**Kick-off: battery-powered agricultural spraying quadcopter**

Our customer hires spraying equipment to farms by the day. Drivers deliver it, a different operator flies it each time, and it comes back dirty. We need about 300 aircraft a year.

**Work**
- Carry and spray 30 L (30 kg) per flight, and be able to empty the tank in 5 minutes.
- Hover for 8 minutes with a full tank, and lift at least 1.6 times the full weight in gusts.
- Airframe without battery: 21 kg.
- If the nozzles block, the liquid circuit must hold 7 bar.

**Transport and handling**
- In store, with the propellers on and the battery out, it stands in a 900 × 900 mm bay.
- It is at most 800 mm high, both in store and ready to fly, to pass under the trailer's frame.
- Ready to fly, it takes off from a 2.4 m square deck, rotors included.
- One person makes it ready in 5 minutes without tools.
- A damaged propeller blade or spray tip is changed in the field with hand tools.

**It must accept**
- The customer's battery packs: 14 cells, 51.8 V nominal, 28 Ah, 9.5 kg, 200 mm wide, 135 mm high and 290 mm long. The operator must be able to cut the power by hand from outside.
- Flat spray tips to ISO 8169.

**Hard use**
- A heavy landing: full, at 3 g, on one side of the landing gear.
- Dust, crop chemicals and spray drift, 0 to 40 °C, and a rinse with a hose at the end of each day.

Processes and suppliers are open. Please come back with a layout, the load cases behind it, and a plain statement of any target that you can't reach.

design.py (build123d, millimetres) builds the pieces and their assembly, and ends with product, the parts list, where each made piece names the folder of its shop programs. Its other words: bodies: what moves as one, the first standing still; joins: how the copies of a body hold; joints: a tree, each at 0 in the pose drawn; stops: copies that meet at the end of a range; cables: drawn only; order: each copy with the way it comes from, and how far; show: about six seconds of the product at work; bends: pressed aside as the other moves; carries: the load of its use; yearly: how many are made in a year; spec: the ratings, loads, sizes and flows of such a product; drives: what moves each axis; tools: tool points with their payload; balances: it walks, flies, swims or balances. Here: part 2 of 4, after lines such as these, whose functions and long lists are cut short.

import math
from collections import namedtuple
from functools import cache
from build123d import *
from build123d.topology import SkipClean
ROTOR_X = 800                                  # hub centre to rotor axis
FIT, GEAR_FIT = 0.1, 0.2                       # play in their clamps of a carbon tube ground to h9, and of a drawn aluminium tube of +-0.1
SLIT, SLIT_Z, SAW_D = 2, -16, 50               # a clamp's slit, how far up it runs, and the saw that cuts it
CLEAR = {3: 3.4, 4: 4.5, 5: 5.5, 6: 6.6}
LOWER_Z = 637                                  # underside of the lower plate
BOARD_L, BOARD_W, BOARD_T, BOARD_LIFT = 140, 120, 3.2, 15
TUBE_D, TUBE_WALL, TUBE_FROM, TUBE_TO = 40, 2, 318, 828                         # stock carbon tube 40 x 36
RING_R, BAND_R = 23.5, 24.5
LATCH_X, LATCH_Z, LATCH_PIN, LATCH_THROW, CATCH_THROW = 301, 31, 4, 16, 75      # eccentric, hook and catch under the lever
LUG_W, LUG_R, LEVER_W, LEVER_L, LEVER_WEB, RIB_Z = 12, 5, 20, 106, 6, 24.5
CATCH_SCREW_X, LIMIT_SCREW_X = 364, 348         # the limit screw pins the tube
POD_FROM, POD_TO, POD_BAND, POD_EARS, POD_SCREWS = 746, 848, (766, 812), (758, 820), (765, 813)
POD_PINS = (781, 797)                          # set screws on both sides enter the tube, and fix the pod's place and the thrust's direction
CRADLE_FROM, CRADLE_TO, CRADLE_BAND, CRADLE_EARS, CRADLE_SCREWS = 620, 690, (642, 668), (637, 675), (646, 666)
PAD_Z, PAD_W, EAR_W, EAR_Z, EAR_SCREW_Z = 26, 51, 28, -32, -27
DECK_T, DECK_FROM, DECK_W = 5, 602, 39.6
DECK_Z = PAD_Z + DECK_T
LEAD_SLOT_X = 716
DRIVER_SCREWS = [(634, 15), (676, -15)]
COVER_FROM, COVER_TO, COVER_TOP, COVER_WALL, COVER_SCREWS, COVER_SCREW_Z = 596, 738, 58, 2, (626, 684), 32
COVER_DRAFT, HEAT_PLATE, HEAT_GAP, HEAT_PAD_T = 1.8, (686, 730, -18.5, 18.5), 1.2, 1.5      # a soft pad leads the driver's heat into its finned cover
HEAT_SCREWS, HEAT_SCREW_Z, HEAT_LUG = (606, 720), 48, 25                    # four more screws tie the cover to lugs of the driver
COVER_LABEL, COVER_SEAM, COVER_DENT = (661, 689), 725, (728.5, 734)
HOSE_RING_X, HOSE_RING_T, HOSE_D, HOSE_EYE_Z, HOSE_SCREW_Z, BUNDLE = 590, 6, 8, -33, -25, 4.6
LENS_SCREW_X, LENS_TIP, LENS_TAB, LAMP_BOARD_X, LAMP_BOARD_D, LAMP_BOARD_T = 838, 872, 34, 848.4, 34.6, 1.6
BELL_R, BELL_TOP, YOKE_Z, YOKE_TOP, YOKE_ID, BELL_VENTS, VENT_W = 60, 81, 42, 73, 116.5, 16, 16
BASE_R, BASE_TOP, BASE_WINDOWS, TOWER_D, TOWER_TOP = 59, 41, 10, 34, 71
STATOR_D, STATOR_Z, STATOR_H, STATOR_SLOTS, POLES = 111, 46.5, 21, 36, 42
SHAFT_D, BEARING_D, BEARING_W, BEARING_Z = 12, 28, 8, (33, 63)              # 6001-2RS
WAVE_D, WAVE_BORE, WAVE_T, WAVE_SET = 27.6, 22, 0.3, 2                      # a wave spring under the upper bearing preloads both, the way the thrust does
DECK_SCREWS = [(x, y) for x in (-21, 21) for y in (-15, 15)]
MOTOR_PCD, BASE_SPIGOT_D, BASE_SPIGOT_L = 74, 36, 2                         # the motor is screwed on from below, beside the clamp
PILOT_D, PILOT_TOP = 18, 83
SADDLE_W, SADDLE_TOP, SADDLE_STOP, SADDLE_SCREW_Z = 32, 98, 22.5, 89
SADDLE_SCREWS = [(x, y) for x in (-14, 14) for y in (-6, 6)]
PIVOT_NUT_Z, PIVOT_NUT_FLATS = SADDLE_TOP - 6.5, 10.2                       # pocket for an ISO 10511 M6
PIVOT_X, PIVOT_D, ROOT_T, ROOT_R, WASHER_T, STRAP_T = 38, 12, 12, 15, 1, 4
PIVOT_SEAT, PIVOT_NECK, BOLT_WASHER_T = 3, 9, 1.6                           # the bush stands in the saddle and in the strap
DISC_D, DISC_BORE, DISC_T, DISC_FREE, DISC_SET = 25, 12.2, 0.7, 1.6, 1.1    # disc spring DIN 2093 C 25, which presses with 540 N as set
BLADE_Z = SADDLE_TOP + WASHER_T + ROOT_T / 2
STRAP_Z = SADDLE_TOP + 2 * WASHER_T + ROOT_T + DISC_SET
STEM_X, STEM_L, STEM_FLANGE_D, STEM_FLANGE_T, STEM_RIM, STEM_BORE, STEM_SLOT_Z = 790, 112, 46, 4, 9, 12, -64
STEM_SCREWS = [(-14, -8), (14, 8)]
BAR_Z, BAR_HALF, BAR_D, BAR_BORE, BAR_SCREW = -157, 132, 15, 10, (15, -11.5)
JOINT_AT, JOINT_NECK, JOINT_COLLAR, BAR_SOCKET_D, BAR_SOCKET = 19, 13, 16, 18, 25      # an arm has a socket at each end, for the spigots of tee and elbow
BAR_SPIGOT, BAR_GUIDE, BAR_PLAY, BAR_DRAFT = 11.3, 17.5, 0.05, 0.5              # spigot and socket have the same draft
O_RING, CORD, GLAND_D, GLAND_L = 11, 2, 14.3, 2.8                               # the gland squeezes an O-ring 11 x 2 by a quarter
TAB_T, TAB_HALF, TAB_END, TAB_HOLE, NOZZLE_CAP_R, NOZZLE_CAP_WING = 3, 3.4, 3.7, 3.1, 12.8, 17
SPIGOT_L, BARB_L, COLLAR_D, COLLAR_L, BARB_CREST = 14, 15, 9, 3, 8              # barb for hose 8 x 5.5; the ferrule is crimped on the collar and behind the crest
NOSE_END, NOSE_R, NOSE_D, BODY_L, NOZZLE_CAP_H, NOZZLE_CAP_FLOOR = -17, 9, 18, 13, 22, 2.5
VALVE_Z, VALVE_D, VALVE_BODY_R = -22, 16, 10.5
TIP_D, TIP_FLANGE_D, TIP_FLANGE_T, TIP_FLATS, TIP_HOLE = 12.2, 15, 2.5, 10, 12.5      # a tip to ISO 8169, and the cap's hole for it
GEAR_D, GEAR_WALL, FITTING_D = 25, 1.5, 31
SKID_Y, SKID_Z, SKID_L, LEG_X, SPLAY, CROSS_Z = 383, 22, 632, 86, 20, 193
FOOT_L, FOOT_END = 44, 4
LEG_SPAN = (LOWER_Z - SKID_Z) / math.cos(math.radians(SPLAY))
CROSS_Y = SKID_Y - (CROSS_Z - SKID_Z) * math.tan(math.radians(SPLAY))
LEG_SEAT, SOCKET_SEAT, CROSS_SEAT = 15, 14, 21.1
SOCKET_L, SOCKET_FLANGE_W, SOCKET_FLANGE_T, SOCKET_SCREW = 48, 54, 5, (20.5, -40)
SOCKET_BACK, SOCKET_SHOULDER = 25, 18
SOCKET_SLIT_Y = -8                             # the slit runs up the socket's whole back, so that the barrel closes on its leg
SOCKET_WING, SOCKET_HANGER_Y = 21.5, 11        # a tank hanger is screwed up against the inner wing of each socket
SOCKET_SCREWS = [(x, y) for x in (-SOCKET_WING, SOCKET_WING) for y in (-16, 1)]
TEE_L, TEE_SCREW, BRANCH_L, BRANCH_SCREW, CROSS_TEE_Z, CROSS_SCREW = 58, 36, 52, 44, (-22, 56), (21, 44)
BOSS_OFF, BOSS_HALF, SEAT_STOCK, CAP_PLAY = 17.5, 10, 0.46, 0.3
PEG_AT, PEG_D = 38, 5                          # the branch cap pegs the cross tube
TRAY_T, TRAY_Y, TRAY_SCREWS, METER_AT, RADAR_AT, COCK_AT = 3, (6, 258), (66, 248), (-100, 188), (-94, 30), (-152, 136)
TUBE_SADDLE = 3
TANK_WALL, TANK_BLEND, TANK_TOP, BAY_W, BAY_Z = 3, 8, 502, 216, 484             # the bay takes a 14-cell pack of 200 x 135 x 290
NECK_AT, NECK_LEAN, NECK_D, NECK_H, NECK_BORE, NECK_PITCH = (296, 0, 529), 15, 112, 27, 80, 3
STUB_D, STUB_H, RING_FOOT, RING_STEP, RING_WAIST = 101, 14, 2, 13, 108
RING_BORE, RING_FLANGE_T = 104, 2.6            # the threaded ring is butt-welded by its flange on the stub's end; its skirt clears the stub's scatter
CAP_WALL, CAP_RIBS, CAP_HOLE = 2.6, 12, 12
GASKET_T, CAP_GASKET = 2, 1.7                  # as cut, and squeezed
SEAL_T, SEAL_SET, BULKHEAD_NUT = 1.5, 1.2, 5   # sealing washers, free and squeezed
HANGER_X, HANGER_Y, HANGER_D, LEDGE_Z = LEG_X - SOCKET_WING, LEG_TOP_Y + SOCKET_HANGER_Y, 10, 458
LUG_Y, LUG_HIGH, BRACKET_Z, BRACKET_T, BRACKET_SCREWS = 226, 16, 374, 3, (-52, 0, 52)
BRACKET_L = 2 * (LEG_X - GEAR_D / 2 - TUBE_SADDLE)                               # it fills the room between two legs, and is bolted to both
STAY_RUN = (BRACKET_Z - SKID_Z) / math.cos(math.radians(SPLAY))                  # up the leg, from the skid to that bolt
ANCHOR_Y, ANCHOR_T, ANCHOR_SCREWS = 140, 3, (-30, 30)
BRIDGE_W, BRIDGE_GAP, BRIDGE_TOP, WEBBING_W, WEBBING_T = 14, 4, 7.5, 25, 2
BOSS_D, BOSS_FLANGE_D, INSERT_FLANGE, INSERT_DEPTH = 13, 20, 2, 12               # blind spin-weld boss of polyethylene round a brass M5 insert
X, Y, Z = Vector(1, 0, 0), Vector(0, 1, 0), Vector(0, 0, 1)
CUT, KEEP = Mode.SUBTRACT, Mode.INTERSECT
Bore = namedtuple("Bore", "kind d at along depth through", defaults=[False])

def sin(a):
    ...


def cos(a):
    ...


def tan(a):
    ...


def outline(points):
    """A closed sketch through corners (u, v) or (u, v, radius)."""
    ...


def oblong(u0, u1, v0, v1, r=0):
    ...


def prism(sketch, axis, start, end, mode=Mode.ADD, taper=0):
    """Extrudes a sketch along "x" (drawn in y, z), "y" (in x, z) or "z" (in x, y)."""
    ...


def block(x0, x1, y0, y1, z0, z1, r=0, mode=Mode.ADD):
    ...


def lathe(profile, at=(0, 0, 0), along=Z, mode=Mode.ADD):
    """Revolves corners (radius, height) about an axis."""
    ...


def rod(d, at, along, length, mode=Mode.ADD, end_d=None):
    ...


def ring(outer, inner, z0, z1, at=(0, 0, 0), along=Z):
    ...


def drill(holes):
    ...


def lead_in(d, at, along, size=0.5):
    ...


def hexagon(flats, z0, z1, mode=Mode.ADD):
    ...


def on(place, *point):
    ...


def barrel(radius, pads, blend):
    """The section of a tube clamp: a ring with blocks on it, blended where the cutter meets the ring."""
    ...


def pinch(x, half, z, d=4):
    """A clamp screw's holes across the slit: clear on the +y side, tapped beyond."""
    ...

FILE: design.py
# ================================================================ power pod
def tube_clamp(start, end, band, ears, top):
    """A slit ring with a pad on top and a block for the clamp screws below."""
    pads = [oblong(-30, 30, 21, top), oblong(-EAR_W / 2, EAR_W / 2, EAR_Z, -10)]
    prism(barrel(RING_R, pads, 6.2), "x", start, end)
    prism(barrel(BAND_R, pads, 6.2), "x", *band)
    prism(outline([(start, top), (start, -BAND_R - 0.3), (ears[0] - 6, -BAND_R - 0.3, 6.5), (ears[0], EAR_Z), (ears[1], EAR_Z), (ears[1] + 6, -BAND_R - 0.3, 6.5),
                   (end, -BAND_R - 0.3), (end, top)]), "y", -PAD_W / 2, PAD_W / 2, KEEP)
    rod(TUBE_D + FIT, (start, 0, 0), X, end - start, CUT)
    lead_in(TUBE_D + FIT, (start, 0, 0), X)
    lead_in(TUBE_D + FIT, (end, 0, 0), -X)
    block(start, end, -SLIT / 2, SLIT / 2, EAR_Z, SLIT_Z, mode=CUT)


POD_HOLES = [*[hole for x in POD_SCREWS for hole in pinch(x, EAR_W / 2, EAR_SCREW_Z)], *[Bore("tap", 4, (ROTOR_X + x, y, PAD_Z), -Z, 7.2) for x, y in DECK_SCREWS],
             *[Bore("tap", 4, (x, s * BAND_R, 0), Y * -s, 5, True) for x in POD_PINS for s in (-1, 1)],
             *[Bore("tap", 3, (STEM_X + x, y, EAR_Z), Z, 7.5) for x, y in STEM_SCREWS], *[Bore("tap", 3, (LENS_SCREW_X, s * RING_R, 0), Y * -s, 4, True) for s in (-1, 1)]]


@cache
def make_pod_clamp():
    with BuildPart() as clamp:
        tube_clamp(POD_FROM, POD_TO, POD_BAND, POD_EARS, PAD_Z)
        drill(POD_HOLES)
    return clamp.part


CRADLE_TOP = COVER_SCREW_Z + 5
CRADLE_HOLES = [*[hole for x in CRADLE_SCREWS for hole in pinch(x, EAR_W / 2, EAR_SCREW_Z)], *[Bore("tap", 4, (x, y, PAD_Z), -Z, 7.2) for x, y in DRIVER_SCREWS],
                *[Bore("tap", 3, (x, s * PAD_W / 2, COVER_SCREW_Z), Y * -s, PAD_W / 2 - 20, True) for x in COVER_SCREWS for s in (-1, 1)]]


@cache
def make_driver_cradle():
    with BuildPart() as cradle:
        tube_clamp(CRADLE_FROM, CRADLE_TO, CRADLE_BAND, CRADLE_EARS, CRADLE_TOP)
        block(CRADLE_FROM, CRADLE_TO, -20, 20, PAD_Z, CRADLE_TOP, mode=CUT)
        drill(CRADLE_HOLES)
    return cradle.part


MOTOR_SCREWS = [(MOTOR_PCD / 2 * cos(a), MOTOR_PCD / 2 * sin(a)) for a in (54, 126, 234, 306)]      # in four of the base's ten spokes


@cache
def make_pod_deck():
    half = [(DECK_FROM, DECK_W / 2, 3), (COVER_TO + 2, DECK_W / 2, 6), (COVER_TO + 30, 37, 12), (POD_TO - 16, 37, 12), (POD_TO, 19, 4)]
    with BuildPart() as deck:
        prism(outline([(x, -y, r) for x, y, r in half] + half[::-1]), "z", 0, DECK_T)
        block(LEAD_SLOT_X - 20, ROTOR_X - 30, -11, 11, 0, DECK_T, 8, CUT)
        block(644, 666, -9, 9, 0, DECK_T, 6, CUT)
        drill([Bore("drill", CLEAR[4], (x, y, 0), Z, DECK_T, True) for x, y in DRIVER_SCREWS + [(ROTOR_X + x, y) for x, y in DECK_SCREWS + MOTOR_SCREWS]])
        rod(BASE_SPIGOT_D + 0.2, (ROTOR_X, 0, 0), Z, DECK_T, CUT)
    return deck.part


COVER_HALF = PAD_W / 2 + COVER_WALL + 0.45
COVER_HOLES = [Bore("drill", CLEAR[3], (x, s * (COVER_HALF + 0.5), COVER_SCREW_Z), Y * -s, COVER_WALL + 1.5, True) for x in COVER_SCREWS for s in (-1, 1)]
COVER_HOLES += [Bore("drill", CLEAR[3], (x, s * COVER_HALF, HEAT_SCREW_Z), Y * -s, COVER_WALL + 1.5, True) for x in HEAT_SCREWS for s in (-1, 1)]
COVER_FINS = [COVER_FROM + 9 + 7 * k for k in range(8)] + [COVER_LABEL[1] + 5 + 7 * k for k in range(4)]


def cover_form(wall):
    """The finned heat sink that covers the motor driver, with sloping shoulders; with a wall, the room inside."""
    def plan(z, back):
        back += wall + (z - PAD_Z) * tan(COVER_DRAFT)
        return Pos(0, 0, z) * oblong(COVER_FROM + back, COVER_TO - back, back - COVER_HALF, COVER_HALF - back, max(5 - wall, 1.5))

    rings = [plan(PAD_Z, 0), plan(COVER_TOP - 6 - 0.4 * wall, 0), plan(COVER_TOP - wall, 4.5 - 0.45 * wall)]
    return Solid.make_loft([f.outer_wire() for f in rings], ruled=True)


def cover_notch():
    """The way out for the deck and the motor's leads."""
    return Pos(COVER_TO - 4, 0, 0) * Solid.extrude(Plane.YZ * outline([(-21, PAD_Z - 1), (21, PAD_Z - 1), (20.3, DECK_Z + 9, 2), (-20.3, DECK_Z + 9, 2)]), X * 6)


def cover_marks():
    """The seam round its outer end, and beyond it a dent in each shoulder."""
    with BuildPart() as marks:
        prism(outline([(COVER_SEAM - 0.5, PAD_Z), (COVER_SEAM + 0.5, PAD_Z), (COVER_SEAM + 0.8, COVER_TOP + 1), (COVER_SEAM - 0.8, COVER_TOP + 1)]), "y", -30, 30)
        for side in (-1, 1):
            prism(oblong(*COVER_DENT, COVER_TOP - 14, COVER_TOP + 4, 2), "y", side * 20, side * 30)
        add(cover_form(0.5), mode=CUT)
    return marks.part


@cache
def make_driver_cover(cast=False):
    with BuildPart() as cover:
        add(cover_form(0))
        for x in COVER_FINS:
            loft([Pos(0, 0, z) * oblong(x - t, x + t, -y, y) for z, t, y in ((COVER_TOP - 6, 1.4, 26.3), (COVER_TOP + 3, 0.9, 22))])
            loft([Pos(0, 0, z) * oblong(x - t, x + t, -y, y) for z, t, y in ((COVER_TOP - 0.3, 2, 22.4), (COVER_TOP + 0.8, 0.9, 21.3))])      # its eased root
        prism(oblong(*COVER_LABEL, -18, 18, 3), "z", COVER_TOP, COVER_TOP + 1, taper=10)
        add(cover_marks(), mode=CUT)
        add(cover_form(COVER_WALL), mode=CUT)
        add(cover_notch(), mode=CUT)
        if not cast:
            drill(COVER_HOLES)
    return cover.part


LENS_HOLES = [Bore("drill", CLEAR[3], (LENS_SCREW_X, s * 20.5, 0), Y * -s, 4, True) for s in (-1, 1)]
LENS_ROOM = [(0, TUBE_TO), (17.75, TUBE_TO), (17.45, LAMP_BOARD_X + LAMP_BOARD_T), (16.3, LAMP_BOARD_X + LAMP_BOARD_T), (16, LENS_TIP - 9, 3), (9, LENS_TIP - 2.5), (0, LENS_TIP - 2.5)]


@cache
def make_lamp_lens():
    with BuildPart() as lens:
        lathe([(0, TUBE_TO), (19.7, TUBE_TO), (19.95, POD_TO), (24, POD_TO), (23.8, POD_TO + 3, 1), (19.2, POD_TO + 3, 1), (18.5, LENS_TIP - 8, 5.5), (10, LENS_TIP), (0, LENS_TIP)], along=X)
        prism(oblong(-10, 10, -LENS_TAB, -21, 2), "x", POD_TO, POD_TO + 2, taper=2)
        lathe(LENS_ROOM, along=X, mode=CUT)
        drill(LENS_HOLES)
    return lens.part


@cache
def make_lamp_board():
    with BuildPart() as board:
        rod(LAMP_BOARD_D, (0, 0, 0), Z, LAMP_BOARD_T)
    return board.part


HOSE_RING_HOLES = [Bore("drill", 3.2, (0, 7, HOSE_SCREW_Z), -Y, 6.5, True), Bore("drill", 2.3, (0, -0.5, HOSE_SCREW_Z), -Y, 6.5, True)]


@cache
def make_hose_ring():
    """Lies flat: it is drawn in x (across the arm) and y (up)."""
    with BuildPart() as clip:
        prism(barrel(23, [outline([(-7, -15), (-7, -40, 5), (7, -40, 5), (7, -15)])], 1), "z", 0, HOSE_RING_T)
        rod(TUBE_D + FIT, (0, 0, 0), Z, HOSE_RING_T, CUT)
        rod(HOSE_D + 0.4, (0, HOSE_EYE_Z, 0), Z, HOSE_RING_T, CUT)
        block(-0.6, 0.6, -41, -15, 0, HOSE_RING_T, mode=CUT)
        drill(hose_ring_holes())
    return clip.part


def hose_ring_holes():
    return [Bore(h.kind, h.d, (h.at[1], h.at[2], HOSE_RING_T / 2), -X, h.depth, True) for h in HOSE_RING_HOLES]


# ================================================================ motor
BASE_HOLES = [*[Bore("tap", 4, (x, y, BASE_TOP), -Z, BASE_TOP - DECK_Z, True) for x, y in MOTOR_SCREWS],
              *[Bore("drill", 8, (x, y, BASE_TOP), -Z, BASE_TOP - DECK_Z, True) for x, y in DECK_SCREWS]]      # room for the heads of the deck's screws
BASE_FOOT = DECK_Z - BASE_SPIGOT_L
BASE_SPIGOT = [(BASE_SPIGOT_D / 2 - 0.5, BASE_FOOT), (BASE_SPIGOT_D / 2, BASE_FOOT + 0.5), (BASE_SPIGOT_D / 2, DECK_Z)]
BASE_OUTSIDE = [(42, DECK_Z), (BASE_R, BASE_TOP - 2.5), (BASE_R, BASE_TOP), (TOWER_D / 2 + 2, BASE_TOP), (TOWER_D / 2 + 2, STATOR_Z),
                (TOWER_D / 2 - 0.02, STATOR_Z), (TOWER_D / 2 - 0.02, TOWER_TOP - 1), (TOWER_D / 2 - 0.5, TOWER_TOP)]
FIXED_SEAT, FLOATING_SEAT = BEARING_D / 2 - 0.01, BEARING_D / 2 + 0.01      # for two 6001: 28 N7 below, where the thrust is taken, and 28 H7 above, where the ring slides
WAVE_Z = BEARING_Z[1] - WAVE_SET
BASE_BORE = [(BEARING_D / 2 + 0.5, TOWER_TOP), (FLOATING_SEAT, TOWER_TOP - 0.5), (FLOATING_SEAT, WAVE_Z), (12, WAVE_Z), (12, BEARING_Z[0] + BEARING_W),
             (FIXED_SEAT, BEARING_Z[0] + BEARING_W), (FIXED_SEAT, BASE_FOOT + 0.5), (BEARING_D / 2 + 0.5, BASE_FOOT)]


def base_window():
    flare = tan(180 / BASE_WINDOWS)
    return outline([(32, 5 - 32 * flare, 3.2), (52, 2 - 52 * flare, 3.2), (55.5, 0, 30), (52, 52 * flare - 2, 3.2), (32, 32 * flare - 5, 3.2)])


@cache
def make_motor_base():
    with BuildPart() as base:
        lathe(BASE_SPIGOT + BASE_OUTSIDE + BASE_BORE)
        add([prism(Rot(0, 0, 360 / BASE_WINDOWS * k) * base_window(), "z", DECK_Z, BASE_TOP, Mode.PRIVATE) for k in range(BASE_WINDOWS)], mode=CUT)
        drill(BASE_HOLES)
    return base.part


BELL_HOLES = [Bore("tap", 4, (x, y, TOWER_TOP + 1), Z, BELL_TOP - TOWER_TOP - 1, True) for x, y in SADDLE_SCREWS]
BELL_SPIGOT, BELL_ROOF, BELL_BOSS, BELL_RIM, BELL_BORE = YOKE_ID / 2 - 0.025, BELL_TOP - 2.5, 21, 55.5, SHAFT_D
BELL_SKIRT = [(BELL_SPIGOT - 0.5, YOKE_TOP - 4), (BELL_SPIGOT, YOKE_TOP - 3), (BELL_SPIGOT, YOKE_TOP)]
BELL_MOUTH = [(BELL_BORE / 2 + 0.5, PILOT_TOP), (BELL_BORE / 2, PILOT_TOP - 0.5)]
BELL_OUTSIDE = [(BELL_R, YOKE_TOP), (BELL_R, BELL_TOP - 1), (BELL_R - 1, BELL_TOP), (PILOT_D / 2 - 0.02, BELL_TOP), (PILOT_D / 2 - 0.02, PILOT_TOP - 0.5), (PILOT_D / 2 - 0.5, PILOT_TOP)]


@cache
def make_motor_bell():
    bore = BELL_BORE / 2
    with BuildPart() as bell:
        lathe([(bore + 0.5, TOWER_TOP), (8, TOWER_TOP), (8, TOWER_TOP + 1), (BELL_BOSS, TOWER_TOP + 1), (BELL_BOSS, BELL_ROOF), (BELL_RIM, BELL_ROOF), (BELL_RIM, BELL_SKIRT[0][1]),
               *BELL_SKIRT, *BELL_OUTSIDE, *BELL_MOUTH, (bore, TOWER_TOP + 0.5)])
        vent = oblong(BELL_RIM - 5, BELL_R + 2, -VENT_W / 2, VENT_W / 2)
        add([prism(Rot(0, 0, 360 / BELL_VENTS * k) * vent, "z", YOKE_TOP - 5, BELL_ROOF, Mode.PRIVATE) for k in range(BELL_VENTS)], mode=CUT)
        drill(BELL_HOLES)
    return bell.part


SHAFT_L, SHAFT_HEAD = PILOT_TOP - BEARING_Z[0] - 0.5, (16, 2.5)
SHAFT_HOLE = Bore("tap", 5, (0, 0, SHAFT_L), -Z, 12)
SHAFT_SEAT, JOURNAL = SHAFT_D / 2 + 0.02, SHAFT_D / 2 - 0.005      # pressed into the bell; 12 g6 in the bearings, whose inner rings the shaft's screw clamps
SHAFT_PROFILE = [(JOURNAL - 0.5, SHAFT_L), (JOURNAL, SHAFT_L - 1), (JOURNAL, PILOT_TOP - TOWER_TOP), (SHAFT_SEAT, PILOT_TOP - TOWER_TOP - 0.5), (SHAFT_SEAT, 0), (SHAFT_HEAD[0] / 2, 0)]


@cache
def make_motor_shaft():
    """From under its head. It is pressed into the bell on the bench, and then leads the magnets over the stator."""
    with BuildPart() as shaft:
        lathe([(0, SHAFT_L), *SHAFT_PROFILE, (SHAFT_HEAD[0] / 2, -SHAFT_HEAD[1]), (0, -SHAFT_HEAD[1])])
        drill([SHAFT_HOLE])
    return shaft.part


SPACER_D, SPACER_BORE, SPACER_L = 16, SHAFT_D + 0.2, BEARING_Z[1] - BEARING_Z[0] - BEARING_W


@cache
def make_bearing_spacer():
    with BuildPart() as spacer:
        ring(SPACER_D, SPACER_BORE, 0, SPACER_L)
    return spacer.part


SADDLE_HIGH = BLADE_Z + 1
SADDLE_HOLES = [*[hole for x, y in SADDLE_SCREWS for hole in (Bore("drill", CLEAR[4], (x, y, SADDLE_HIGH), -Z, SADDLE_HIGH - BELL_TOP, True),
                                                              Bore("flat", 7.5, (x, y, SADDLE_HIGH), -Z, SADDLE_HIGH - SADDLE_SCREW_Z))],
                *[hole for x in (-PIVOT_X, PIVOT_X) for hole in (Bore("drill", CLEAR[6], (x, 0, SADDLE_TOP), -Z, SADDLE_TOP - PIVOT_NUT_Z + 1, True),
                                                                 Bore("flat", PIVOT_D, (x, 0, SADDLE_TOP), -Z, PIVOT_SEAT))],
                Bore("ream", PILOT_D, (0, 0, SADDLE_HIGH), -Z, SADDLE_HIGH - BELL_TOP, True)]


@cache
def make_blade_saddle():
    half = SADDLE_W / 2
    with BuildPart() as saddle:
        prism(oblong(-PIVOT_X - half, PIVOT_X + half, -half, half, half), "z", BELL_TOP, SADDLE_TOP)
        block(-SADDLE_STOP, SADDLE_STOP, -half, half, SADDLE_TOP, SADDLE_HIGH)
        for x in (-PIVOT_X, PIVOT_X):
            block(x - 7.5, x + 7.5, -PIVOT_NUT_FLATS / 2, PIVOT_NUT_FLATS / 2, BELL_TOP, PIVOT_NUT_Z, 3.2, CUT)
        drill(SADDLE_HOLES)
    return saddle.part


STRAP_HOLES = [Bore("ream", PIVOT_NECK, (x, 0, STRAP_T), -Z, STRAP_T, True) for x in (-PIVOT_X, PIVOT_X)]


@cache
def make_blade_strap():
    with BuildPart() as strap:
        prism(oblong(-PIVOT_X - 14, PIVOT_X + 14, -14, 14, 14), "z", 0, STRAP_T)
        for side in (-1, 1):
            block(side * 14 - 11, side * 14 + 11, -9.8, 9.8, 0, STRAP_T, 5, CUT)      # the saddle screws pass
        drill(STRAP_HOLES)
    return strap.part


BUSH_BORE, BUSH_SHOULDER = 6.2, STRAP_Z - SADDLE_TOP + PIVOT_SEAT
BUSH_L, BUSH_R, BUSH_NECK_R = BUSH_SHOULDER + STRAP_T, PIVOT_D / 2 - 0.02, PIVOT_NECK / 2 - 0.02
BUSH_PROFILE = [(BUSH_NECK_R - 0.2, BUSH_L), (BUSH_NECK_R, BUSH_L - 0.2), (BUSH_NECK_R, BUSH_SHOULDER), (BUSH_R, BUSH_SHOULDER)]


@cache
def make_blade_bush():
    """It takes the blade's pull into saddle and strap. The bolt clamps the three metal to metal, at 8 N m; a disc spring gives the blade 0.7 N m of friction."""
    with BuildPart() as bush:
        lathe([(BUSH_BORE / 2, 0), (BUSH_BORE / 2, BUSH_L), *BUSH_PROFILE, (BUSH_R, 0)])
    return bush.part


# ================================================================ spray bar
def stem_room():
    return [(0, 0), (STEM_BORE / 2 + 1, 0), (STEM_BORE / 2, -STEM_L), (0, -STEM_L)]


def stem_slot(depth=14):
    """Where the hose comes in, on the side toward the hub."""
    with BuildPart() as slot:
        prism(oblong(-4.6, 4.6, STEM_SLOT_Z - 16, STEM_SLOT_Z + 16, 4.5), "x", -2, -depth, taper=-1)
    return slot.part


@cache
def make_nozzle_stem():
    with BuildPart() as stem:
        r = STEM_FLANGE_D / 2
        lathe([(0, 0), (r, 0), (r - 0.3, -STEM_RIM, 0.8), (r - 2.3, -STEM_RIM, 0.8), (r - 2.5, -STEM_FLANGE_T, 0.8), (11, -STEM_FLANGE_T), (9.6, -STEM_FLANGE_T - 4), (8.6, -STEM_L), (0, -STEM_L)])
        ends = [Plane.YZ.offset(x) * outline([(-1.1, 1 - STEM_FLANGE_T), (-0.9, -deep), (0.9, -deep), (1.1, 1 - STEM_FLANGE_T)]) for x, deep in ((8, STEM_RIM + 5), (r - 1.4, STEM_RIM - 0.8))]
        for a in range(0, 360, 90):                # ribs from the pipe to the rim
            loft([Rot(0, 0, a) * end for end in ends])
        lathe(stem_room(), mode=CUT)
        add(stem_slot(), mode=CUT)
        for axis in "xy":                          # slits let the hose clip close it on the tee
            prism(outline([(-0.8, -STEM_L), (0.8, -STEM_L), (0.55, SPIGOT_L - STEM_L), (-0.55, SPIGOT_L - STEM_L)]), axis, -10, 10, CUT)
        drill([Bore("drill", CLEAR[3], (x, y, 0), -Z, STEM_FLANGE_T, True) for x, y in STEM_SCREWS])
    return stem.part


TEE_NECK = EAR_Z - STEM_L - BAR_Z
BARB_TOP = TEE_NECK + SPIGOT_L + BARB_L
VALVE_THREAD = Bore("tap", VALVE_D, (0, 0, VALVE_Z), Z, 9)
NOSE_THREAD = Bore("tap", 12, (0, 0, NOSE_END), Z, 9)
SPIGOT_TIP, PIPE_HALF = JOINT_AT + BAR_GUIDE, BAR_HALF / 2 - JOINT_AT
SPIGOT_BORE = [(0, 0), (3, 0), (3.35, SPIGOT_TIP), (0, SPIGOT_TIP)]


def spigot_r(run):
    """So far from its collar; it has its full size under the O-ring."""
    return BAR_SPIGOT / 2 - (run - GLAND_L / 2) * tan(BAR_DRAFT)


def branch(way, foot):
    """A neck with a collar that shuts the arm's gland, a spigot, and below them a lug for the screw that pins the arm on."""
    (y, z), side = BAR_SCREW, way.Y
    lathe([(0, 0), (JOINT_NECK / 2, 0), (JOINT_NECK / 2, JOINT_AT - 4), (JOINT_COLLAR / 2, JOINT_AT - 2.5), (JOINT_COLLAR / 2, JOINT_AT), (spigot_r(0), JOINT_AT),
           (spigot_r(BAR_GUIDE - 1.5), SPIGOT_TIP - 1.5), (spigot_r(BAR_GUIDE) - 0.5, SPIGOT_TIP), (0, SPIGOT_TIP)], along=way)
    lug = [(6, -4, 0), (6, foot, 0), (y + TAB_END, foot, 2), (y + TAB_END, -4, 0)]
    prism(outline([(side * u, v, r) for u, v, r in lug]), "x", 0, -side * TAB_T, taper=1)
    rod(TAB_HOLE, (0, side * y, z), X * -side, TAB_T, CUT)


def spray_tee_cores():
    """The passages up and down, each as a profile about its axis, and the way its core is drawn."""
    step = TEE_NECK + SPIGOT_L - 3
    return [([(0, -step), (3.5, -step), (3.62, -11), (5, -9), (5.15, 4), (6.9, 8.5), (7.1, -VALVE_Z), (0, -VALVE_Z)], -Z), ([(0, step), (1.6, step), (1.75, BARB_TOP), (0, BARB_TOP)], Z)]


@cache
def make_spray_tee(moulded=False):
    with BuildPart() as tee:
        spigot, root = STEM_BORE / 2 + 0.03, TEE_NECK + SPIGOT_L
        lathe([(0, VALVE_Z), (VALVE_BODY_R, VALVE_Z), (VALVE_BODY_R, -7), (8.4, -2), (8.4, TEE_NECK), (spigot, TEE_NECK), (spigot, root - 1), (spigot - 0.6, root),
               (COLLAR_D / 2, root), (COLLAR_D / 2, root + COLLAR_L), (3, root + COLLAR_L, 0.5), (3, root + BARB_CREST), (3.5, root + BARB_CREST), (2.7, BARB_TOP), (0, BARB_TOP)])
        for way in (Y, -Y):
            branch(way, VALVE_Z)
        for profile, way in [*spray_tee_cores(), (SPIGOT_BORE, Y), (SPIGOT_BORE, -Y)]:
            lathe(profile, along=way, mode=CUT)
        if not moulded:
            drill([VALVE_THREAD])
    return tee.part

def spray_arm_core():
    """From the arm's middle to one mouth: bore, guide and gland."""
    def guide(run):
        return spigot_r(run) + BAR_PLAY, PIPE_HALF - run

    return [(0, 0), (BAR_BORE / 2 - 0.2, 0), (BAR_BORE / 2, PIPE_HALF - BAR_SOCKET - 1), guide(BAR_SOCKET - 2), guide(GLAND_L), (GLAND_D / 2 - 0.02, PIPE_HALF - GLAND_L),
            (GLAND_D / 2 + 0.02, PIPE_HALF - 0.4), (GLAND_D / 2 + 0.25, PIPE_HALF), (0, PIPE_HALF)]


@cache
def make_spray_arm():
    """About its middle. Its ends are alike, and each has a keel that runs on as the tab for a screw."""
    root, eye, z = PIPE_HALF - BAR_SOCKET, BAR_HALF / 2 - BAR_SCREW[0], BAR_SCREW[1]
    keel = outline([(root, -7), (root, z - 1.5, 1.5), (eye + TAB_END, z - TAB_HALF, 3), (eye + TAB_END, z + TAB_HALF, 3), (PIPE_HALF, z + TAB_HALF), (PIPE_HALF, -7)])
    with BuildPart() as arm:
        for way in (1, -1):
            lathe([(0, 0), (BAR_D / 2, 0), (BAR_D / 2, root - 1), (BAR_SOCKET_D / 2, root, 1), (BAR_SOCKET_D / 2, PIPE_HALF), (0, PIPE_HALF)], along=Y * way)
            add(Rot(0, 0, 90 - 90 * way) * prism(keel, "x", 0, -TAB_T, Mode.PRIVATE, 1))
            rod(TAB_HOLE, (0, way * eye, z), X * -way, TAB_T, CUT)
        for way in (Y, -Y):
            lathe(spray_arm_core(), along=way, mode=CUT)
    return arm.part


NOSE_ROOM = [(0, -4.3), (4.2, -4.3, 1.5), (4.3, 5), (5.2, 7), (5.3, -NOSE_END), (0, -NOSE_END)]


@cache
def make_nozzle_elbow(moulded=False):
    """About the nozzle's axis."""
    with BuildPart() as elbow:
        lathe([(0, 7.2), (7.2, 7.2, 2.5), (7.2, -3), (NOSE_R, -9), (NOSE_R, NOSE_END), (0, NOSE_END)])
        branch(-Y, BAR_SCREW[1] - TAB_HALF)
        for profile, way in ((NOSE_ROOM, -Z), (SPIGOT_BORE, -Y)):
            lathe(profile, along=way, mode=CUT)
        if not moulded:
            drill([NOSE_THREAD])
    return elbow.part


NOZZLE_CAP_DEEP = NOZZLE_CAP_H - NOZZLE_CAP_FLOOR
NOZZLE_CAP_ROOM = [(0, 0), (10, 0), (9.85, 4.4), (8.38, 5.5), (8.25, NOZZLE_CAP_DEEP), (0, NOZZLE_CAP_DEEP)]
NOZZLE_THREAD = Bore("tap", NOSE_D, (0, 0, 4), Z, NOZZLE_CAP_H - 9, True)


@cache
def make_nozzle_cap(moulded=False):
    """From its mouth; its floor presses the flanges of tip and strainer, and their seals, against the nozzle body."""
    with BuildPart() as cap:
        lathe([(0, 0), (NOZZLE_CAP_R, 0), (11.9, NOZZLE_CAP_H - 5), (11, NOZZLE_CAP_H, 1.5), (0, NOZZLE_CAP_H)])
        for a in (0, 180):
            prism(Rot(0, 0, a) * oblong(10.5, NOZZLE_CAP_WING, -1.5, 1.5, 1), "z", 0, 16, taper=1)
        for a in (60, 120, 240, 300):
            prism(Rot(0, 0, a) * oblong(10.5, 16, -1.5, 1.5, 1), "z", 0, 16, taper=1)
        lathe(NOZZLE_CAP_ROOM, mode=CUT)
        rod(TIP_HOLE, (0, 0, NOZZLE_CAP_DEEP), Z, NOZZLE_CAP_FLOOR, CUT)
        if not moulded:
            drill([NOZZLE_THREAD])
    return cap.part


# ================================================================ landing gear
LEG_L = LEG_SPAN - LEG_SEAT - SOCKET_SEAT
CROSS_L = 2 * (CROSS_Y - CROSS_SEAT)
SKID_HOLES = [Bore("drill", 3.2, (x, GEAR_D / 2, 0), -Y, GEAR_WALL + 1.5, True) for x in (-LEG_X, LEG_X)]
LEG_HOLES = [Bore("drill", 4.2, (GEAR_D / 2, 0, STAY_RUN - LEG_SEAT), -X, GEAR_D, True)]
PEG_HOLES = [Bore("drill", PEG_D + 0.2, (GEAR_D / 2, side * (CROSS_Y - PEG_AT), 0), -X, GEAR_D, True) for side in (-1, 1)]
CROSS_HOLES = PEG_HOLES + [Bore("drill", 4.2, (0, y, -GEAR_D / 2), Z, GEAR_D, True) for y in TRAY_SCREWS]


def gear_tube(along, start, end, holes):
    with BuildPart() as tube:
        ring(GEAR_D, GEAR_D - 2 * GEAR_WALL, start, end, along=along)
        drill(holes)
    return tube.part


@cache
def make_leg():
    return gear_tube(Z, 0, LEG_L, LEG_HOLES)


@cache
def make_skid():
    return gear_tube(X, -SKID_L / 2, SKID_L / 2, SKID_HOLES)


@cache
def make_front_cross_tube():
    return gear_tube(Y, -CROSS_L / 2, CROSS_L / 2, PEG_HOLES)


@cache
def make_rear_cross_tube():
    return gear_tube(Y, -CROSS_L / 2, CROSS_L / 2, CROSS_HOLES)


LEAN = Rot(SPLAY, 0, 0)                            # local z up the left leg
SOCKET_HOLES = [*[Bore("tap", 4, (x, y, 0), -Z, SOCKET_FLANGE_T, True) for x, y in SOCKET_SCREWS],
                *[Bore("drill", CLEAR[5], (x, SOCKET_HANGER_Y, 0), -Z, SOCKET_FLANGE_T, True) for x in (-SOCKET_WING, SOCKET_WING)],
                Bore("drill", CLEAR[4], on(LEAN, 7, -SOCKET_SCREW[0], SOCKET_SCREW[1]), -X, 14, True)]
SOCKET_BORES = [Bore("bore", GEAR_D + GEAR_FIT, (0, 0, -SOCKET_L), Z, SOCKET_L - SOCKET_SEAT), Bore("drill", 20, (0, 0, -SOCKET_L), Z, SOCKET_L + 4, True)]


@cache
def make_leg_socket():
    """The flange lies on z = 0; the barrel leans outward, toward +y."""
    half = FITTING_D / 2
    with BuildPart() as upright:
        prism(barrel(half, [oblong(-7, 7, -SOCKET_BACK, -10, 1)], 5.1), "z", -SOCKET_L, -SOCKET_SHOULDER)
        block(-half, half, -SOCKET_BACK, half, -SOCKET_SHOULDER, 20)
        drill(SOCKET_BORES)
        lead_in(GEAR_D + GEAR_FIT, (0, 0, -SOCKET_L), Z)
        block(-SLIT / 2, SLIT / 2, -SOCKET_BACK, SOCKET_SLIT_Y, -SOCKET_L, 20, mode=CUT)
    with BuildPart() as socket:
        add(LEAN * upright.part)
        block(-40, 40, -50, 50, 0, 50, mode=CUT)
        front, back, shift = half / cos(SPLAY), -SOCKET_BACK / cos(SPLAY), SOCKET_FLANGE_T * tan(SPLAY)
        flange = outline([(front, 0), (back, 0), (back + shift, -SOCKET_FLANGE_T), (front + shift, -SOCKET_FLANGE_T)])
        for side in (-1, 1):
            prism(flange, "x", side * half, side * SOCKET_FLANGE_W / 2)
        drill(SOCKET_HOLES)
    return socket.part


def boss(at, way, hole):
    """A moulded screw boss that stands on the parting."""
    rod(11, at, way, BOSS_HALF, end_d=10.4)
    rod(hole - 0.1, at, way, BOSS_HALF, CUT, hole + 0.1)


def tube_seat(start, mouth, stock):
    """The profile of a tube's seat with its lead-in: as bored, or with the stock and draft that the mould leaves."""
    r = (GEAR_D + GEAR_FIT) / 2
    return [(0, start), (r - stock, start), (r - stock / 8, mouth - 1), (r + 0.5, mouth), (0, mouth)]


def skid_tee_cores(stock):
    through = tube_seat(0, FITTING_D / 2 + 1, stock)
    return [(through, X), (through, -X), ([(0, 0), (10.5, 0), (10.7, LEG_SEAT), *tube_seat(LEG_SEAT, TEE_L, stock)[1:]], Z)]


def skid_tee_slit(beyond=20):
    with BuildPart() as slit:
        prism(oblong(-SLIT / 2 + 0.2, SLIT / 2 - 0.2, 22, TEE_L + 3), "x", -10, -10 - beyond, taper=-0.6)
    return slit.part


@cache
def make_skid_tee(stock=0):
    half = FITTING_D / 2
    with BuildPart() as tee:
        rod(FITTING_D, (-half - 1, 0, 0), X, FITTING_D + 2)
        rod(FITTING_D - 0.2, (0, 0, 0), Z, TEE_L)
        rod(10, (0, 0, 0), Y, half + 1, end_d=9)
        for way, hole in ((-Y, 4.1), (Y, 3.2)):
            boss((-BOSS_OFF, 0, TEE_SCREW), way, hole)
        for profile, way in skid_tee_cores(stock):
            lathe(profile, along=way, mode=CUT)
        add(skid_tee_slit(), mode=CUT)
        rod(4.1, (0, 0, 0), Y, half + 1, CUT)
    return tee.part


BRANCH = Vector(0, -cos(SPLAY), sin(SPLAY))          # level, when local z runs up the leg
BRANCH_BOSSES = [BRANCH * BRANCH_SCREW + X.cross(BRANCH) * side * BOSS_OFF for side in (-1, 1)]
CROSS_TEE_HOLES = [Bore("drill", 4.2, (CROSS_SCREW[0], side * 6, CROSS_SCREW[1]), Y * -side, 5.6, True) for side in (1, -1)]


def cross_tee_cores(stock):
    middle = sum(CROSS_TEE_Z) / 2
    return [(tube_seat(middle, CROSS_TEE_Z[1], stock), Z), (tube_seat(-middle, -CROSS_TEE_Z[0], stock), -Z)]


def beyond_collar(draft=1):
    """What lies past the shoulder that the cross tube stops on, which is drafted toward +x."""
    return Rot(0, 0, draft) * Solid.make_box(60, 60, 100, Plane((-30, -FITTING_D / 2 - 60, -35)))


def trough(way, hole, gap, end):
    """One half of the branch: a shell beyond the leg's collar, with a screw boss on each side."""
    with BuildPart(mode=Mode.PRIVATE) as shell:
        rod(FITTING_D - 0.2, (0, 0, 0), BRANCH, BRANCH_L)
        for at in BRANCH_BOSSES:
            boss(at, way, hole)
        rod(GEAR_D + GEAR_FIT, (0, 0, 0), BRANCH, BRANCH_L, CUT)
        block(*sorted((way.X * gap, way.X * 20)), -70, 0, -30, 60, mode=KEEP)
        add(end, mode=KEEP)
    return shell.part


def cross_tee_slit():
    with BuildPart() as slit:
        prism(oblong(-0.7, 0.7, 14, CROSS_TEE_Z[1] + 5), "x", 10, 34, taper=-0.6)
    return slit.part


@cache
def make_cross_tee(stock=0):
    slit, shell = cross_tee_slit(), trough(-X, 3.2, 0, beyond_collar())
    with BuildPart() as tee:
        rod(FITTING_D - 0.2, (0, 0, 0), BRANCH, BRANCH_L)
        add(beyond_collar(), mode=CUT)
        add(shell)
        for side in (-1, 1):
            prism(oblong(-13, -10.8, -2, 11, 1), "x", side * 9, side * 17, CUT, taper=-1.5)
        rod(FITTING_D - 0.1, (0, 0, CROSS_TEE_Z[0]), Z, CROSS_TEE_Z[1] - CROSS_TEE_Z[0])
        root, tip = (Plane.YZ.offset(x) * oblong(-y, y, CROSS_SCREW[1] - z, CROSS_SCREW[1] + z, 1.5) for x, y, z in ((10, 5.6, 11.5), (30, 5.4, 6)))
        loft([root, tip])
        for profile, way in cross_tee_cores(stock):
            lathe(profile, along=way, mode=CUT)
        add(slit, mode=CUT)
        drill(CROSS_TEE_HOLES)
    return tee.part


@cache
def make_branch_cap():
    shell = trough(X, 4.1, SLIT / 2, Pos(0, -CAP_PLAY, 0) * beyond_collar(-1))
    with BuildPart() as cap:
        add(shell)
        rod(PEG_D, BRANCH * PEG_AT + X * (GEAR_D / 2 + 0.5), -X, 3.5, end_d=PEG_D - 0.2)
    return cap.part


FOOT_ROOM = [(0, FOOT_END), (GEAR_D / 2 - 0.2, FOOT_END), (GEAR_D / 2 - 0.2, FOOT_L), (0, FOOT_L)]


@cache
def make_foot():
    """Four round ribs, from the closed end; the bore is a little tight on the skid."""
    step, ribs = FOOT_L / 4, []
    for k in range(4):
        ribs += [(SKID_Z, k * step + 1.2 * (k > 0), 4), (SKID_Z, (k + 1) * step - 1.2 * (k < 3), 4)]
        ribs += [(17, (k + 1) * step - 0.8), (17, (k + 1) * step + 0.8)] if k < 3 else []
    with BuildPart() as foot:
        lathe([(0, 0), *ribs, (0, FOOT_L)])
        lathe(FOOT_ROOM, mode=CUT)
    return foot.part


@cache
def make_meter_tray():
    with BuildPart() as tray:
        prism(outline([(-72, TRAY_Y[0], 4), (-72, TRAY_Y[1], 4), (-116, TRAY_Y[1], 4), (-116, COCK_AT[1] + 10, 4), (COCK_AT[0] - 10, COCK_AT[1] + 10, 9),
                       (COCK_AT[0] - 10, COCK_AT[1] - 10, 9), (-116, COCK_AT[1] - 10, 4), (-116, TRAY_Y[0], 4)]), "z", 0, TRAY_T)
        drill([Bore("drill", 4.2, (-LEG_X, y, 0), Z, TRAY_T, True) for y in TRAY_SCREWS] + [Bore("drill", 8.2, (*COCK_AT, 0), Z, TRAY_T, True)]
              + [Bore("drill", CLEAR[3], (METER_AT[0] - 6, METER_AT[1] + y, 0), Z, TRAY_T, True) for y in (-12, 12)])
    return tray.part


# ================================================================ tank fittings
CAP_H, CAP_RIB_R = NECK_H + CAP_GASKET + CAP_WALL - 1, NECK_D / 2 + CAP_WALL + 3.5
CAP_ROOF, CAP_SEAT, CAP_RELIEF = CAP_H - CAP_WALL, CAP_H - CAP_WALL - 1.2, 4


@cache
def make_neck_ring(moulded=False):
    """As moulded its crest has draft; the lathe cuts its thread."""
    bore, waist, crest = RING_BORE / 2, RING_WAIST / 2, NECK_D / 2
    with BuildPart() as neck:
        lathe([(bore, RING_FOOT), (waist - 0.1, RING_FOOT), (waist, RING_STEP), (crest, RING_STEP), (crest - 0.11 * moulded, NECK_H - 2), (crest - 2, NECK_H), (bore - 0.55, NECK_H),
               (bore - 0.7, STUB_H + RING_FLANGE_T), (NECK_BORE / 2, STUB_H + RING_FLANGE_T), (NECK_BORE / 2, STUB_H), (bore - 0.15, STUB_H)])
    return neck.part


def cap_room(moulded):
    """From the mouth: lead-in, thread, relief, and the gasket's seat."""
    crest, seat = NECK_D / 2, RING_WAIST / 2
    thread = [(seat + 0.25, 4)] if moulded else [(crest, 3), (crest, CAP_SEAT - CAP_RELIEF), (crest + 0.1, CAP_SEAT - CAP_RELIEF), (crest + 0.1, CAP_SEAT), (seat, CAP_SEAT)]
    return [(0, 0), (crest + 0.7, 0), (crest + 0.2, 2.8), *thread, (seat, CAP_ROOF), (0, CAP_ROOF)]


@cache
def make_tank_cap(moulded=False):
    """One cap serves the filler, with a vent, and the sump, with the outlet."""
    r = NECK_D / 2 + CAP_WALL
    with BuildPart() as cap:
        lathe([(0, 0), (r + 0.6, 0), (r, CAP_H, 3), (0, CAP_H)])
        add([prism(Rot(0, 0, 360 / CAP_RIBS * k) * oblong(r - 1, CAP_RIB_R, -1.5, 1.5, 1), "z", 0, CAP_H - 5, Mode.PRIVATE, taper=1) for k in range(CAP_RIBS)])
        lathe(cap_room(moulded), mode=CUT)
        rod(CAP_HOLE + 0.2, (0, 0, CAP_ROOF), Z, CAP_WALL, CUT, CAP_HOLE + 0.3)
    return cap.part


@cache
def make_cap_gasket():
    with BuildPart() as gasket:
        ring(RING_WAIST + 0.4, RING_BORE - 8, 0, GASKET_T)
    return gasket.part


HANGER_L = LOWER_Z - SOCKET_FLANGE_T - LEDGE_Z - INSERT_FLANGE
HANGER_HOLES = [Bore("tap", 5, (0, 0, HANGER_L), -Z, 12), Bore("tap", 5, (0, 0, 0), Z, 12), Bore("drill", 3, (HANGER_D / 2, 0, 30), -X, HANGER_D, True)]


@cache
def make_tank_hanger():
    """The cross hole takes a tommy bar."""
    with BuildPart() as hanger:
        rod(HANGER_D, (0, 0, 0), Z, HANGER_L)
        drill(HANGER_HOLES)
    return hanger.part


BRACKET_H, BRACKET_EYE, BRACKET_DROP, BRACKET_NECK, BRACKET_EYE_D = 20, 19, 36, 2, 10
STAY_Y = SKID_Y - STAY_RUN * sin(SPLAY) - LUG_Y - INSERT_FLANGE
BRACKET_EAR, STAY_SLOT = round(STAY_Y) + 9, 8      # the slot takes up the scatter of the tank's width


def bracket_tab():
    """It hangs from the middle of the web."""
    return outline([(-3, 0), (-3, -BRACKET_DROP, 2), (3, -BRACKET_DROP, 2), (3, 0)])


def stay_slot():
    return oblong(STAY_Y - STAY_SLOT / 2, STAY_Y + STAY_SLOT / 2, -CLEAR[4] / 2, CLEAR[4] / 2, 2.2)


@cache
def make_side_bracket():
    """On the tank's lug, which is at y = 0; the bent ends are bolted to the legs, and carry eyes for a boom or lance."""
    t, half = BRACKET_T, BRACKET_L / 2
    with BuildPart() as bracket:
        prism(outline([(-half, BRACKET_EAR), (-half, 0, 2 * t), (half, 0, 2 * t), (half, BRACKET_EAR), (half - t, BRACKET_EAR), (half - t, t, t), (t - half, t, t),
                       (t - half, BRACKET_EAR)]), "z", -BRACKET_H / 2, BRACKET_H / 2)
        for x in (-half, half - t):
            prism(outline([(2 * t + BRACKET_NECK, 0), (2 * t + BRACKET_NECK, -BRACKET_DROP, 3), (BRACKET_EYE + 2 * t, -BRACKET_DROP, 3), (BRACKET_EYE + 2 * t, 0)]), "x", x, x + t)
        prism(bracket_tab(), "y", 0, t)
        rod(BRACKET_EYE_D, (-half, (BRACKET_EYE + BRACKET_NECK) / 2 + 2 * t, BRACKET_EYE_D - BRACKET_DROP), X, BRACKET_L, CUT)
        prism(stay_slot(), "x", -half, half, CUT)
        drill([Bore("drill", CLEAR[5], (x, 0, 0), Y, t, True) for x in BRACKET_SCREWS])
    return bracket.part


ANCHOR_HOLES = [Bore("drill", CLEAR[5], (x, 0, ANCHOR_T), -Z, ANCHOR_T, True) for x in ANCHOR_SCREWS]
ANCHOR_L, ANCHOR_W, BRIDGE_SPAN = 84, 24, WEBBING_W + 2


@cache
def make_strap_anchor():
    """The battery's strap goes round the bridge, which stands in line with the screws."""
    with BuildPart() as anchor:
        block(-ANCHOR_L / 2, ANCHOR_L / 2, -ANCHOR_W / 2, ANCHOR_W / 2, 0, ANCHOR_T, 5)
        block(-BRIDGE_SPAN / 2 - 6, BRIDGE_SPAN / 2 + 6, -BRIDGE_W / 2, BRIDGE_W / 2, ANCHOR_T, BRIDGE_TOP, 3)
        block(-BRIDGE_SPAN / 2, BRIDGE_SPAN / 2, -ANCHOR_W, ANCHOR_W, 0, BRIDGE_GAP, mode=CUT)
        drill(ANCHOR_HOLES)
    return anchor.part


# ================================================================ bought: standard parts
@cache
def make_cap_screw(d, length):
    head, key = {3: (5.5, 2.5), 4: (7, 3), 5: (8.5, 4), 6: (10, 5)}[d]
    with BuildPart() as screw:
        lathe([(0, -length), (0.38 * d, -length), (d / 2, 0.12 * d - length), (d / 2, 0), (head / 2, 0), (head / 2, 0.9 * d), (0.45 * head, d), (0, d)])
        hexagon(key, 0.45 * d, d, CUT)
    return screw.part


@cache
def make_button_screw(d, length):
    head, high, key = {3: (5.7, 1.65, 2), 4: (7.6, 2.2, 2.5), 5: (9.5, 2.75, 3)}[d]
    with BuildPart() as screw:
        lathe([(0, -length), (0.38 * d, -length), (d / 2, 0.12 * d - length), (d / 2, 0), (head / 2, 0), (head / 2, 0.15 * high), (0.45 * head, 0.4 * high), (0.2 * head + 0.1, high), (0, high)])
        hexagon(key, 0.35 * high, high + 1, CUT)
    return screw.part


@cache
def make_tapping_screw(d, length):
    head = 1.9 * d
    with BuildPart() as screw:
        lathe([(0, -length), (0.1 * d, -length), (d / 2, 0.8 * d - length), (d / 2, 0), (head / 2, 0), (head / 2, 0.48 * d), (0.33 * head, 0.83 * d), (0, 0.83 * d)])
        for x, y in ((0.5, 0.12), (0.12, 0.5)):
            block(-x * d, x * d, -y * d, y * d, 0.4 * d, d, mode=CUT)
    return screw.part


@cache
def make_set_screw(d, length):
    with BuildPart() as screw:
        lathe([(0, -length), (0.38 * d, -length), (d / 2, 0.12 * d - length), (d / 2, 0), (0, 0)])
        hexagon(d / 2, -0.58 * d, 0, CUT)
    return screw.part


@cache
def make_ring(outer, inner, high):
    with BuildPart() as washer:
        ring(outer, inner, 0, high) if inner else rod(outer, (0, 0, 0), Z, high)
    return washer.part


@cache
def make_stud():
    with BuildPart() as stud:
        rod(5, (0, 0, 0), -Z, 25)
    return stud.part


@cache
def make_lock_nut(d):
    flats, high = {3: (5.5, 4), 4: (7, 5), 6: (10, 7)}[d]
    with BuildPart() as nut:
        hexagon(flats, 0, 0.6 * high)
        rod(flats - 0.3, (0, 0, 0), Z, high)
        rod(d, (0, 0, 0), Z, high, CUT)
    return nut.part


@cache
def make_thin_nut():
    with BuildPart() as nut:
        hexagon(13, 0, 4)
        rod(8, (0, 0, 0), Z, 4, CUT)
    return nut.part


@cache
def make_e_clip():
    with BuildPart() as clip:
        ring(11, 5, 0, 0.7)
        prism(outline([(0, -2.05), (6, -2.8), (6, 2.8), (0, 2.05)]), "z", 0, 0.7, CUT)
    return clip.part


@cache
def make_blade_spring():
    """Free, with its rim down."""
    with BuildPart() as spring:
        lathe([(DISC_D / 2, 0), (DISC_D / 2, DISC_T), (DISC_BORE / 2, DISC_FREE), (DISC_BORE / 2, DISC_FREE - DISC_T)])
    return spring.part


@cache
def make_bearing_spring():
    def wave(d):
        return Edge.make_spline([(d / 2 * cos(a), d / 2 * sin(a), (WAVE_SET + 0.4 - WAVE_T) * (1 + cos(3 * a)) / 2) for a in range(0, 360, 15)], periodic=True)

    with BuildPart() as spring:
        extrude(Face.make_surface_from_curves(wave(WAVE_D), wave(WAVE_BORE)), WAVE_T, dir=Z)
    return spring.part


@cache
def make_tube_saddle():
    """About the tube's axis, which is y."""
    with BuildPart() as saddle:
        ring(16, 4.3, 8, GEAR_D / 2 + TUBE_SADDLE)
        rod(GEAR_D, (0, -10, 0), Y, 20, CUT)
    return saddle.part


@cache
def make_board_post():
    with BuildPart() as post:
        hexagon(5.5, 0, BOARD_LIFT)
        rod(3, (0, 0, 0), Z, BOARD_LIFT, CUT)
    return post.part


INSERT_OUTSIDE = [(3.75, INSERT_FLANGE), (3.75, -2), (4.75, -2), (4.75, -4), (3.75, -4), (3.75, 1 - INSERT_DEPTH), (4.75, 1 - INSERT_DEPTH), (4.75, -1 - INSERT_DEPTH), (0, -1 - INSERT_DEPTH)]


@cache
def make_tank_insert():
    """Blind and knurled; two collars anchor it in its boss."""
    with BuildPart() as insert:
        lathe([(0, -INSERT_DEPTH), (2.5, -INSERT_DEPTH), (2.5, INSERT_FLANGE), *INSERT_OUTSIDE])
    return insert.part


@cache
def make_tank_boss():
    """Spun in its hole, it fuses with the tank's wall under the flange and round the shank."""
    r, rim, floor = BOSS_D / 2, BOSS_FLANGE_D / 2, -3 - INSERT_DEPTH
    with BuildPart() as welded:
        lathe([*INSERT_OUTSIDE, (0, floor), (r - 1, floor), (r, floor + 1), (r, 0), (rim, 0), (rim - 1, INSERT_FLANGE)])
    return welded.part


@cache
def make_battery_strap():
    t, low, high = WEBBING_T, TANK_TOP + INSERT_FLANGE + BRIDGE_GAP, TANK_TOP + INSERT_FLANGE + BRIDGE_TOP
    near, far, edge = ANCHOR_Y - BRIDGE_W / 2, ANCHOR_Y + BRIDGE_W / 2, BAY_W / 2
    under = [(edge - 11, BAY_Z), (edge - 1.6, BAY_Z + 5.4), (edge + 5.2, TANK_TOP + 0.1), (near - 0.5, low - 1)]
    over = [(edge - 11.5, BAY_Z + t), (edge - 3.2, BAY_Z + 6.8), (edge + 3.9, TANK_TOP + 1.8), (near - 1, low + 1)]
    half = under + over[::-1]
    fold = oblong(-90, 90, BAY_Z + t - 0.5, BAY_Z + 3 * t + 0.4, t)
    with BuildPart() as strap:
        prism(outline(half + [(-y, z) for y, z in half[::-1]]), "x", -WEBBING_W / 2, WEBBING_W / 2)
        prism(fold, "x", -WEBBING_W / 2, WEBBING_W / 2)
        for side in (-1, 1):
            prism(oblong(*sorted((side * (near - t), side * (far + t))), low - t, high + t, t), "x", -WEBBING_W / 2, WEBBING_W / 2)
            block(-WEBBING_W, WEBBING_W, *sorted((side * near, side * far)), low, high, mode=CUT)
    return strap.part


@cache
def make_o_ring():
    with BuildPart() as seal:
        Torus((O_RING + CORD) / 2, CORD / 2)
    return seal.part


@cache
def make_latch_catch():
    """A spring clip round the lever's outer pin, about that pin."""
    foot, tail = RIB_Z - LATCH_Z, CATCH_SCREW_X - LATCH_X - CATCH_THROW
    jaw = [(1.95, foot + 0.5), (1.95, 0.6), (1.68, 1.5), (2.4, 3.4), (2.85, 3.2), (2.2, 1.5), (2.45, 0.7), (2.45, foot)]
    with BuildPart() as catch:
        prism(outline(jaw + [(-x, z) for x, z in jaw[::-1]]), "y", -5, 5)
        block(tail - 4, 0, -5, 5, foot, foot + 0.5)
        rod(CLEAR[3], (tail, 0, foot), Z, 1, CUT)
    return catch.part


# ================================================================ bought: drives
@cache
def make_arm_tube():
    with BuildPart() as tube:
        ring(TUBE_D, TUBE_D - 2 * TUBE_WALL, TUBE_FROM, TUBE_TO, along=X)
        block(LEAD_SLOT_X - 22, LEAD_SLOT_X + 22, -10, 10, 10, 21, 9, CUT)      # for the leads
        rod(4.1, (LIMIT_SCREW_X, 0, TUBE_D / 2), -Z, TUBE_WALL + 1, CUT)
        drill([Bore("drill", 4.1, (x, TUBE_D / 2, 0), -Y, TUBE_D, True) for x in POD_PINS])
    return tube.part


@cache
def make_slot_trim():
    """Rubber on the cut edge of the tube's slot"""
    with BuildPart() as trim:
        block(LEAD_SLOT_X - 22, LEAD_SLOT_X + 22, -10, 10, 14, 21, 9)
        block(LEAD_SLOT_X - 21, LEAD_SLOT_X + 21, -9, 9, 14, 21, 8, CUT)
        rod(TUBE_D - 2 * TUBE_WALL - 1, (LEAD_SLOT_X - 25, 0, 0), X, 50, CUT)
    return trim.part


@cache
def make_stator():
    top = STATOR_Z + STATOR_H
    with BuildPart() as stator:
        ring(TOWER_D + 7, TOWER_D, STATOR_Z, top)
        ring(80, 68, STATOR_Z, top)
        add([prism(Rot(0, 0, a) * oblong(19, 35, -2, 2), "z", STATOR_Z, top, Mode.PRIVATE) for a in range(0, 360, 60)])
        tooth = outline([(39, -2), (53.5, -2), (53.5, -3.9), (STATOR_D / 2 - 0.15, -3.9), (STATOR_D / 2 - 0.15, 3.9), (53.5, 3.9), (53.5, 2), (39, 2)])
        add([prism(Rot(0, 0, 360 / STATOR_SLOTS * k) * tooth, "z", STATOR_Z, top, Mode.PRIVATE) for k in range(STATOR_SLOTS)])
    return stator.part


@cache
def make_winding():
    """A coil on each tooth, joined by the phase ring below."""
    top = STATOR_Z + STATOR_H
    with BuildPart() as coil:
        prism(oblong(-3.4, 3.4, STATOR_Z - 3, top + 3, 2.5), "x", 40.6, 53.3)
        block(40, 54, -2, 2, STATOR_Z, top, mode=CUT)
    with BuildPart() as winding:
        ring(86, 80, STATOR_Z - 3.5, STATOR_Z - 1)
        add([Rot(0, 0, 360 / STATOR_SLOTS * k) * coil.part for k in range(STATOR_SLOTS)])
    return winding.part


@cache
def make_magnet_ring():
    with BuildPart() as magnets:
        ring(2 * BELL_R, YOKE_ID, YOKE_Z, YOKE_TOP)
        add([prism(Rot(0, 0, 360 / POLES * k) * oblong(STATOR_D / 2 + 0.5, YOKE_ID / 2 + 0.3, -3.4, 3.4), "z", STATOR_Z - 0.5, STATOR_Z + STATOR_H + 0.5, Mode.PRIVATE) for k in range(POLES)])
    return magnets.part


HEAT_Z = COVER_TOP - COVER_WALL - HEAT_GAP
HEAT_HOLES = [Bore("tap", 3, (x, s * HEAT_LUG, HEAT_SCREW_Z), Y * -s, 7) for x in HEAT_SCREWS for s in (-1, 1)]


@cache
def make_heat_pad():
    with BuildPart() as pad:
        block(*HEAT_PLATE, HEAT_Z, HEAT_Z + HEAT_PAD_T, 2)
    return pad.part


@cache
def make_motor_driver():
    """The potted power stage between a base plate and a heat plate, with its two capacitors"""
    with BuildPart() as driver:
        block(DECK_FROM + 2, COVER_TO - 6, -19.5, 19.5, DECK_Z, DECK_Z + 3, 3)
        block(DECK_FROM + 4, COVER_TO - 6, -10.5, 10.5, DECK_Z + 3, DECK_Z + 17, 2)
        block(*HEAT_PLATE, DECK_Z + 3, HEAT_Z, 2)
        for x in HEAT_SCREWS:
            block(x - 4, x + 4, -HEAT_LUG, HEAT_LUG, HEAT_SCREW_Z - 5, HEAT_SCREW_Z + 3, 1)
        for y in (-9.5, 9.5):
            rod(18, (DECK_FROM + 3, y, DECK_Z + 11.5), X, 23)
        drill([Bore("drill", CLEAR[4], (x, y, DECK_Z), Z, 3, True) for x, y in DRIVER_SCREWS] + HEAT_HOLES)
    return driver.part


PUMP_AXIS, PUMP_PORT_X, PUMP_PORT_Y, PUMP_FOOT, PORT_STUD = 40, -48, 38, 7, 8 + SEAL_SET
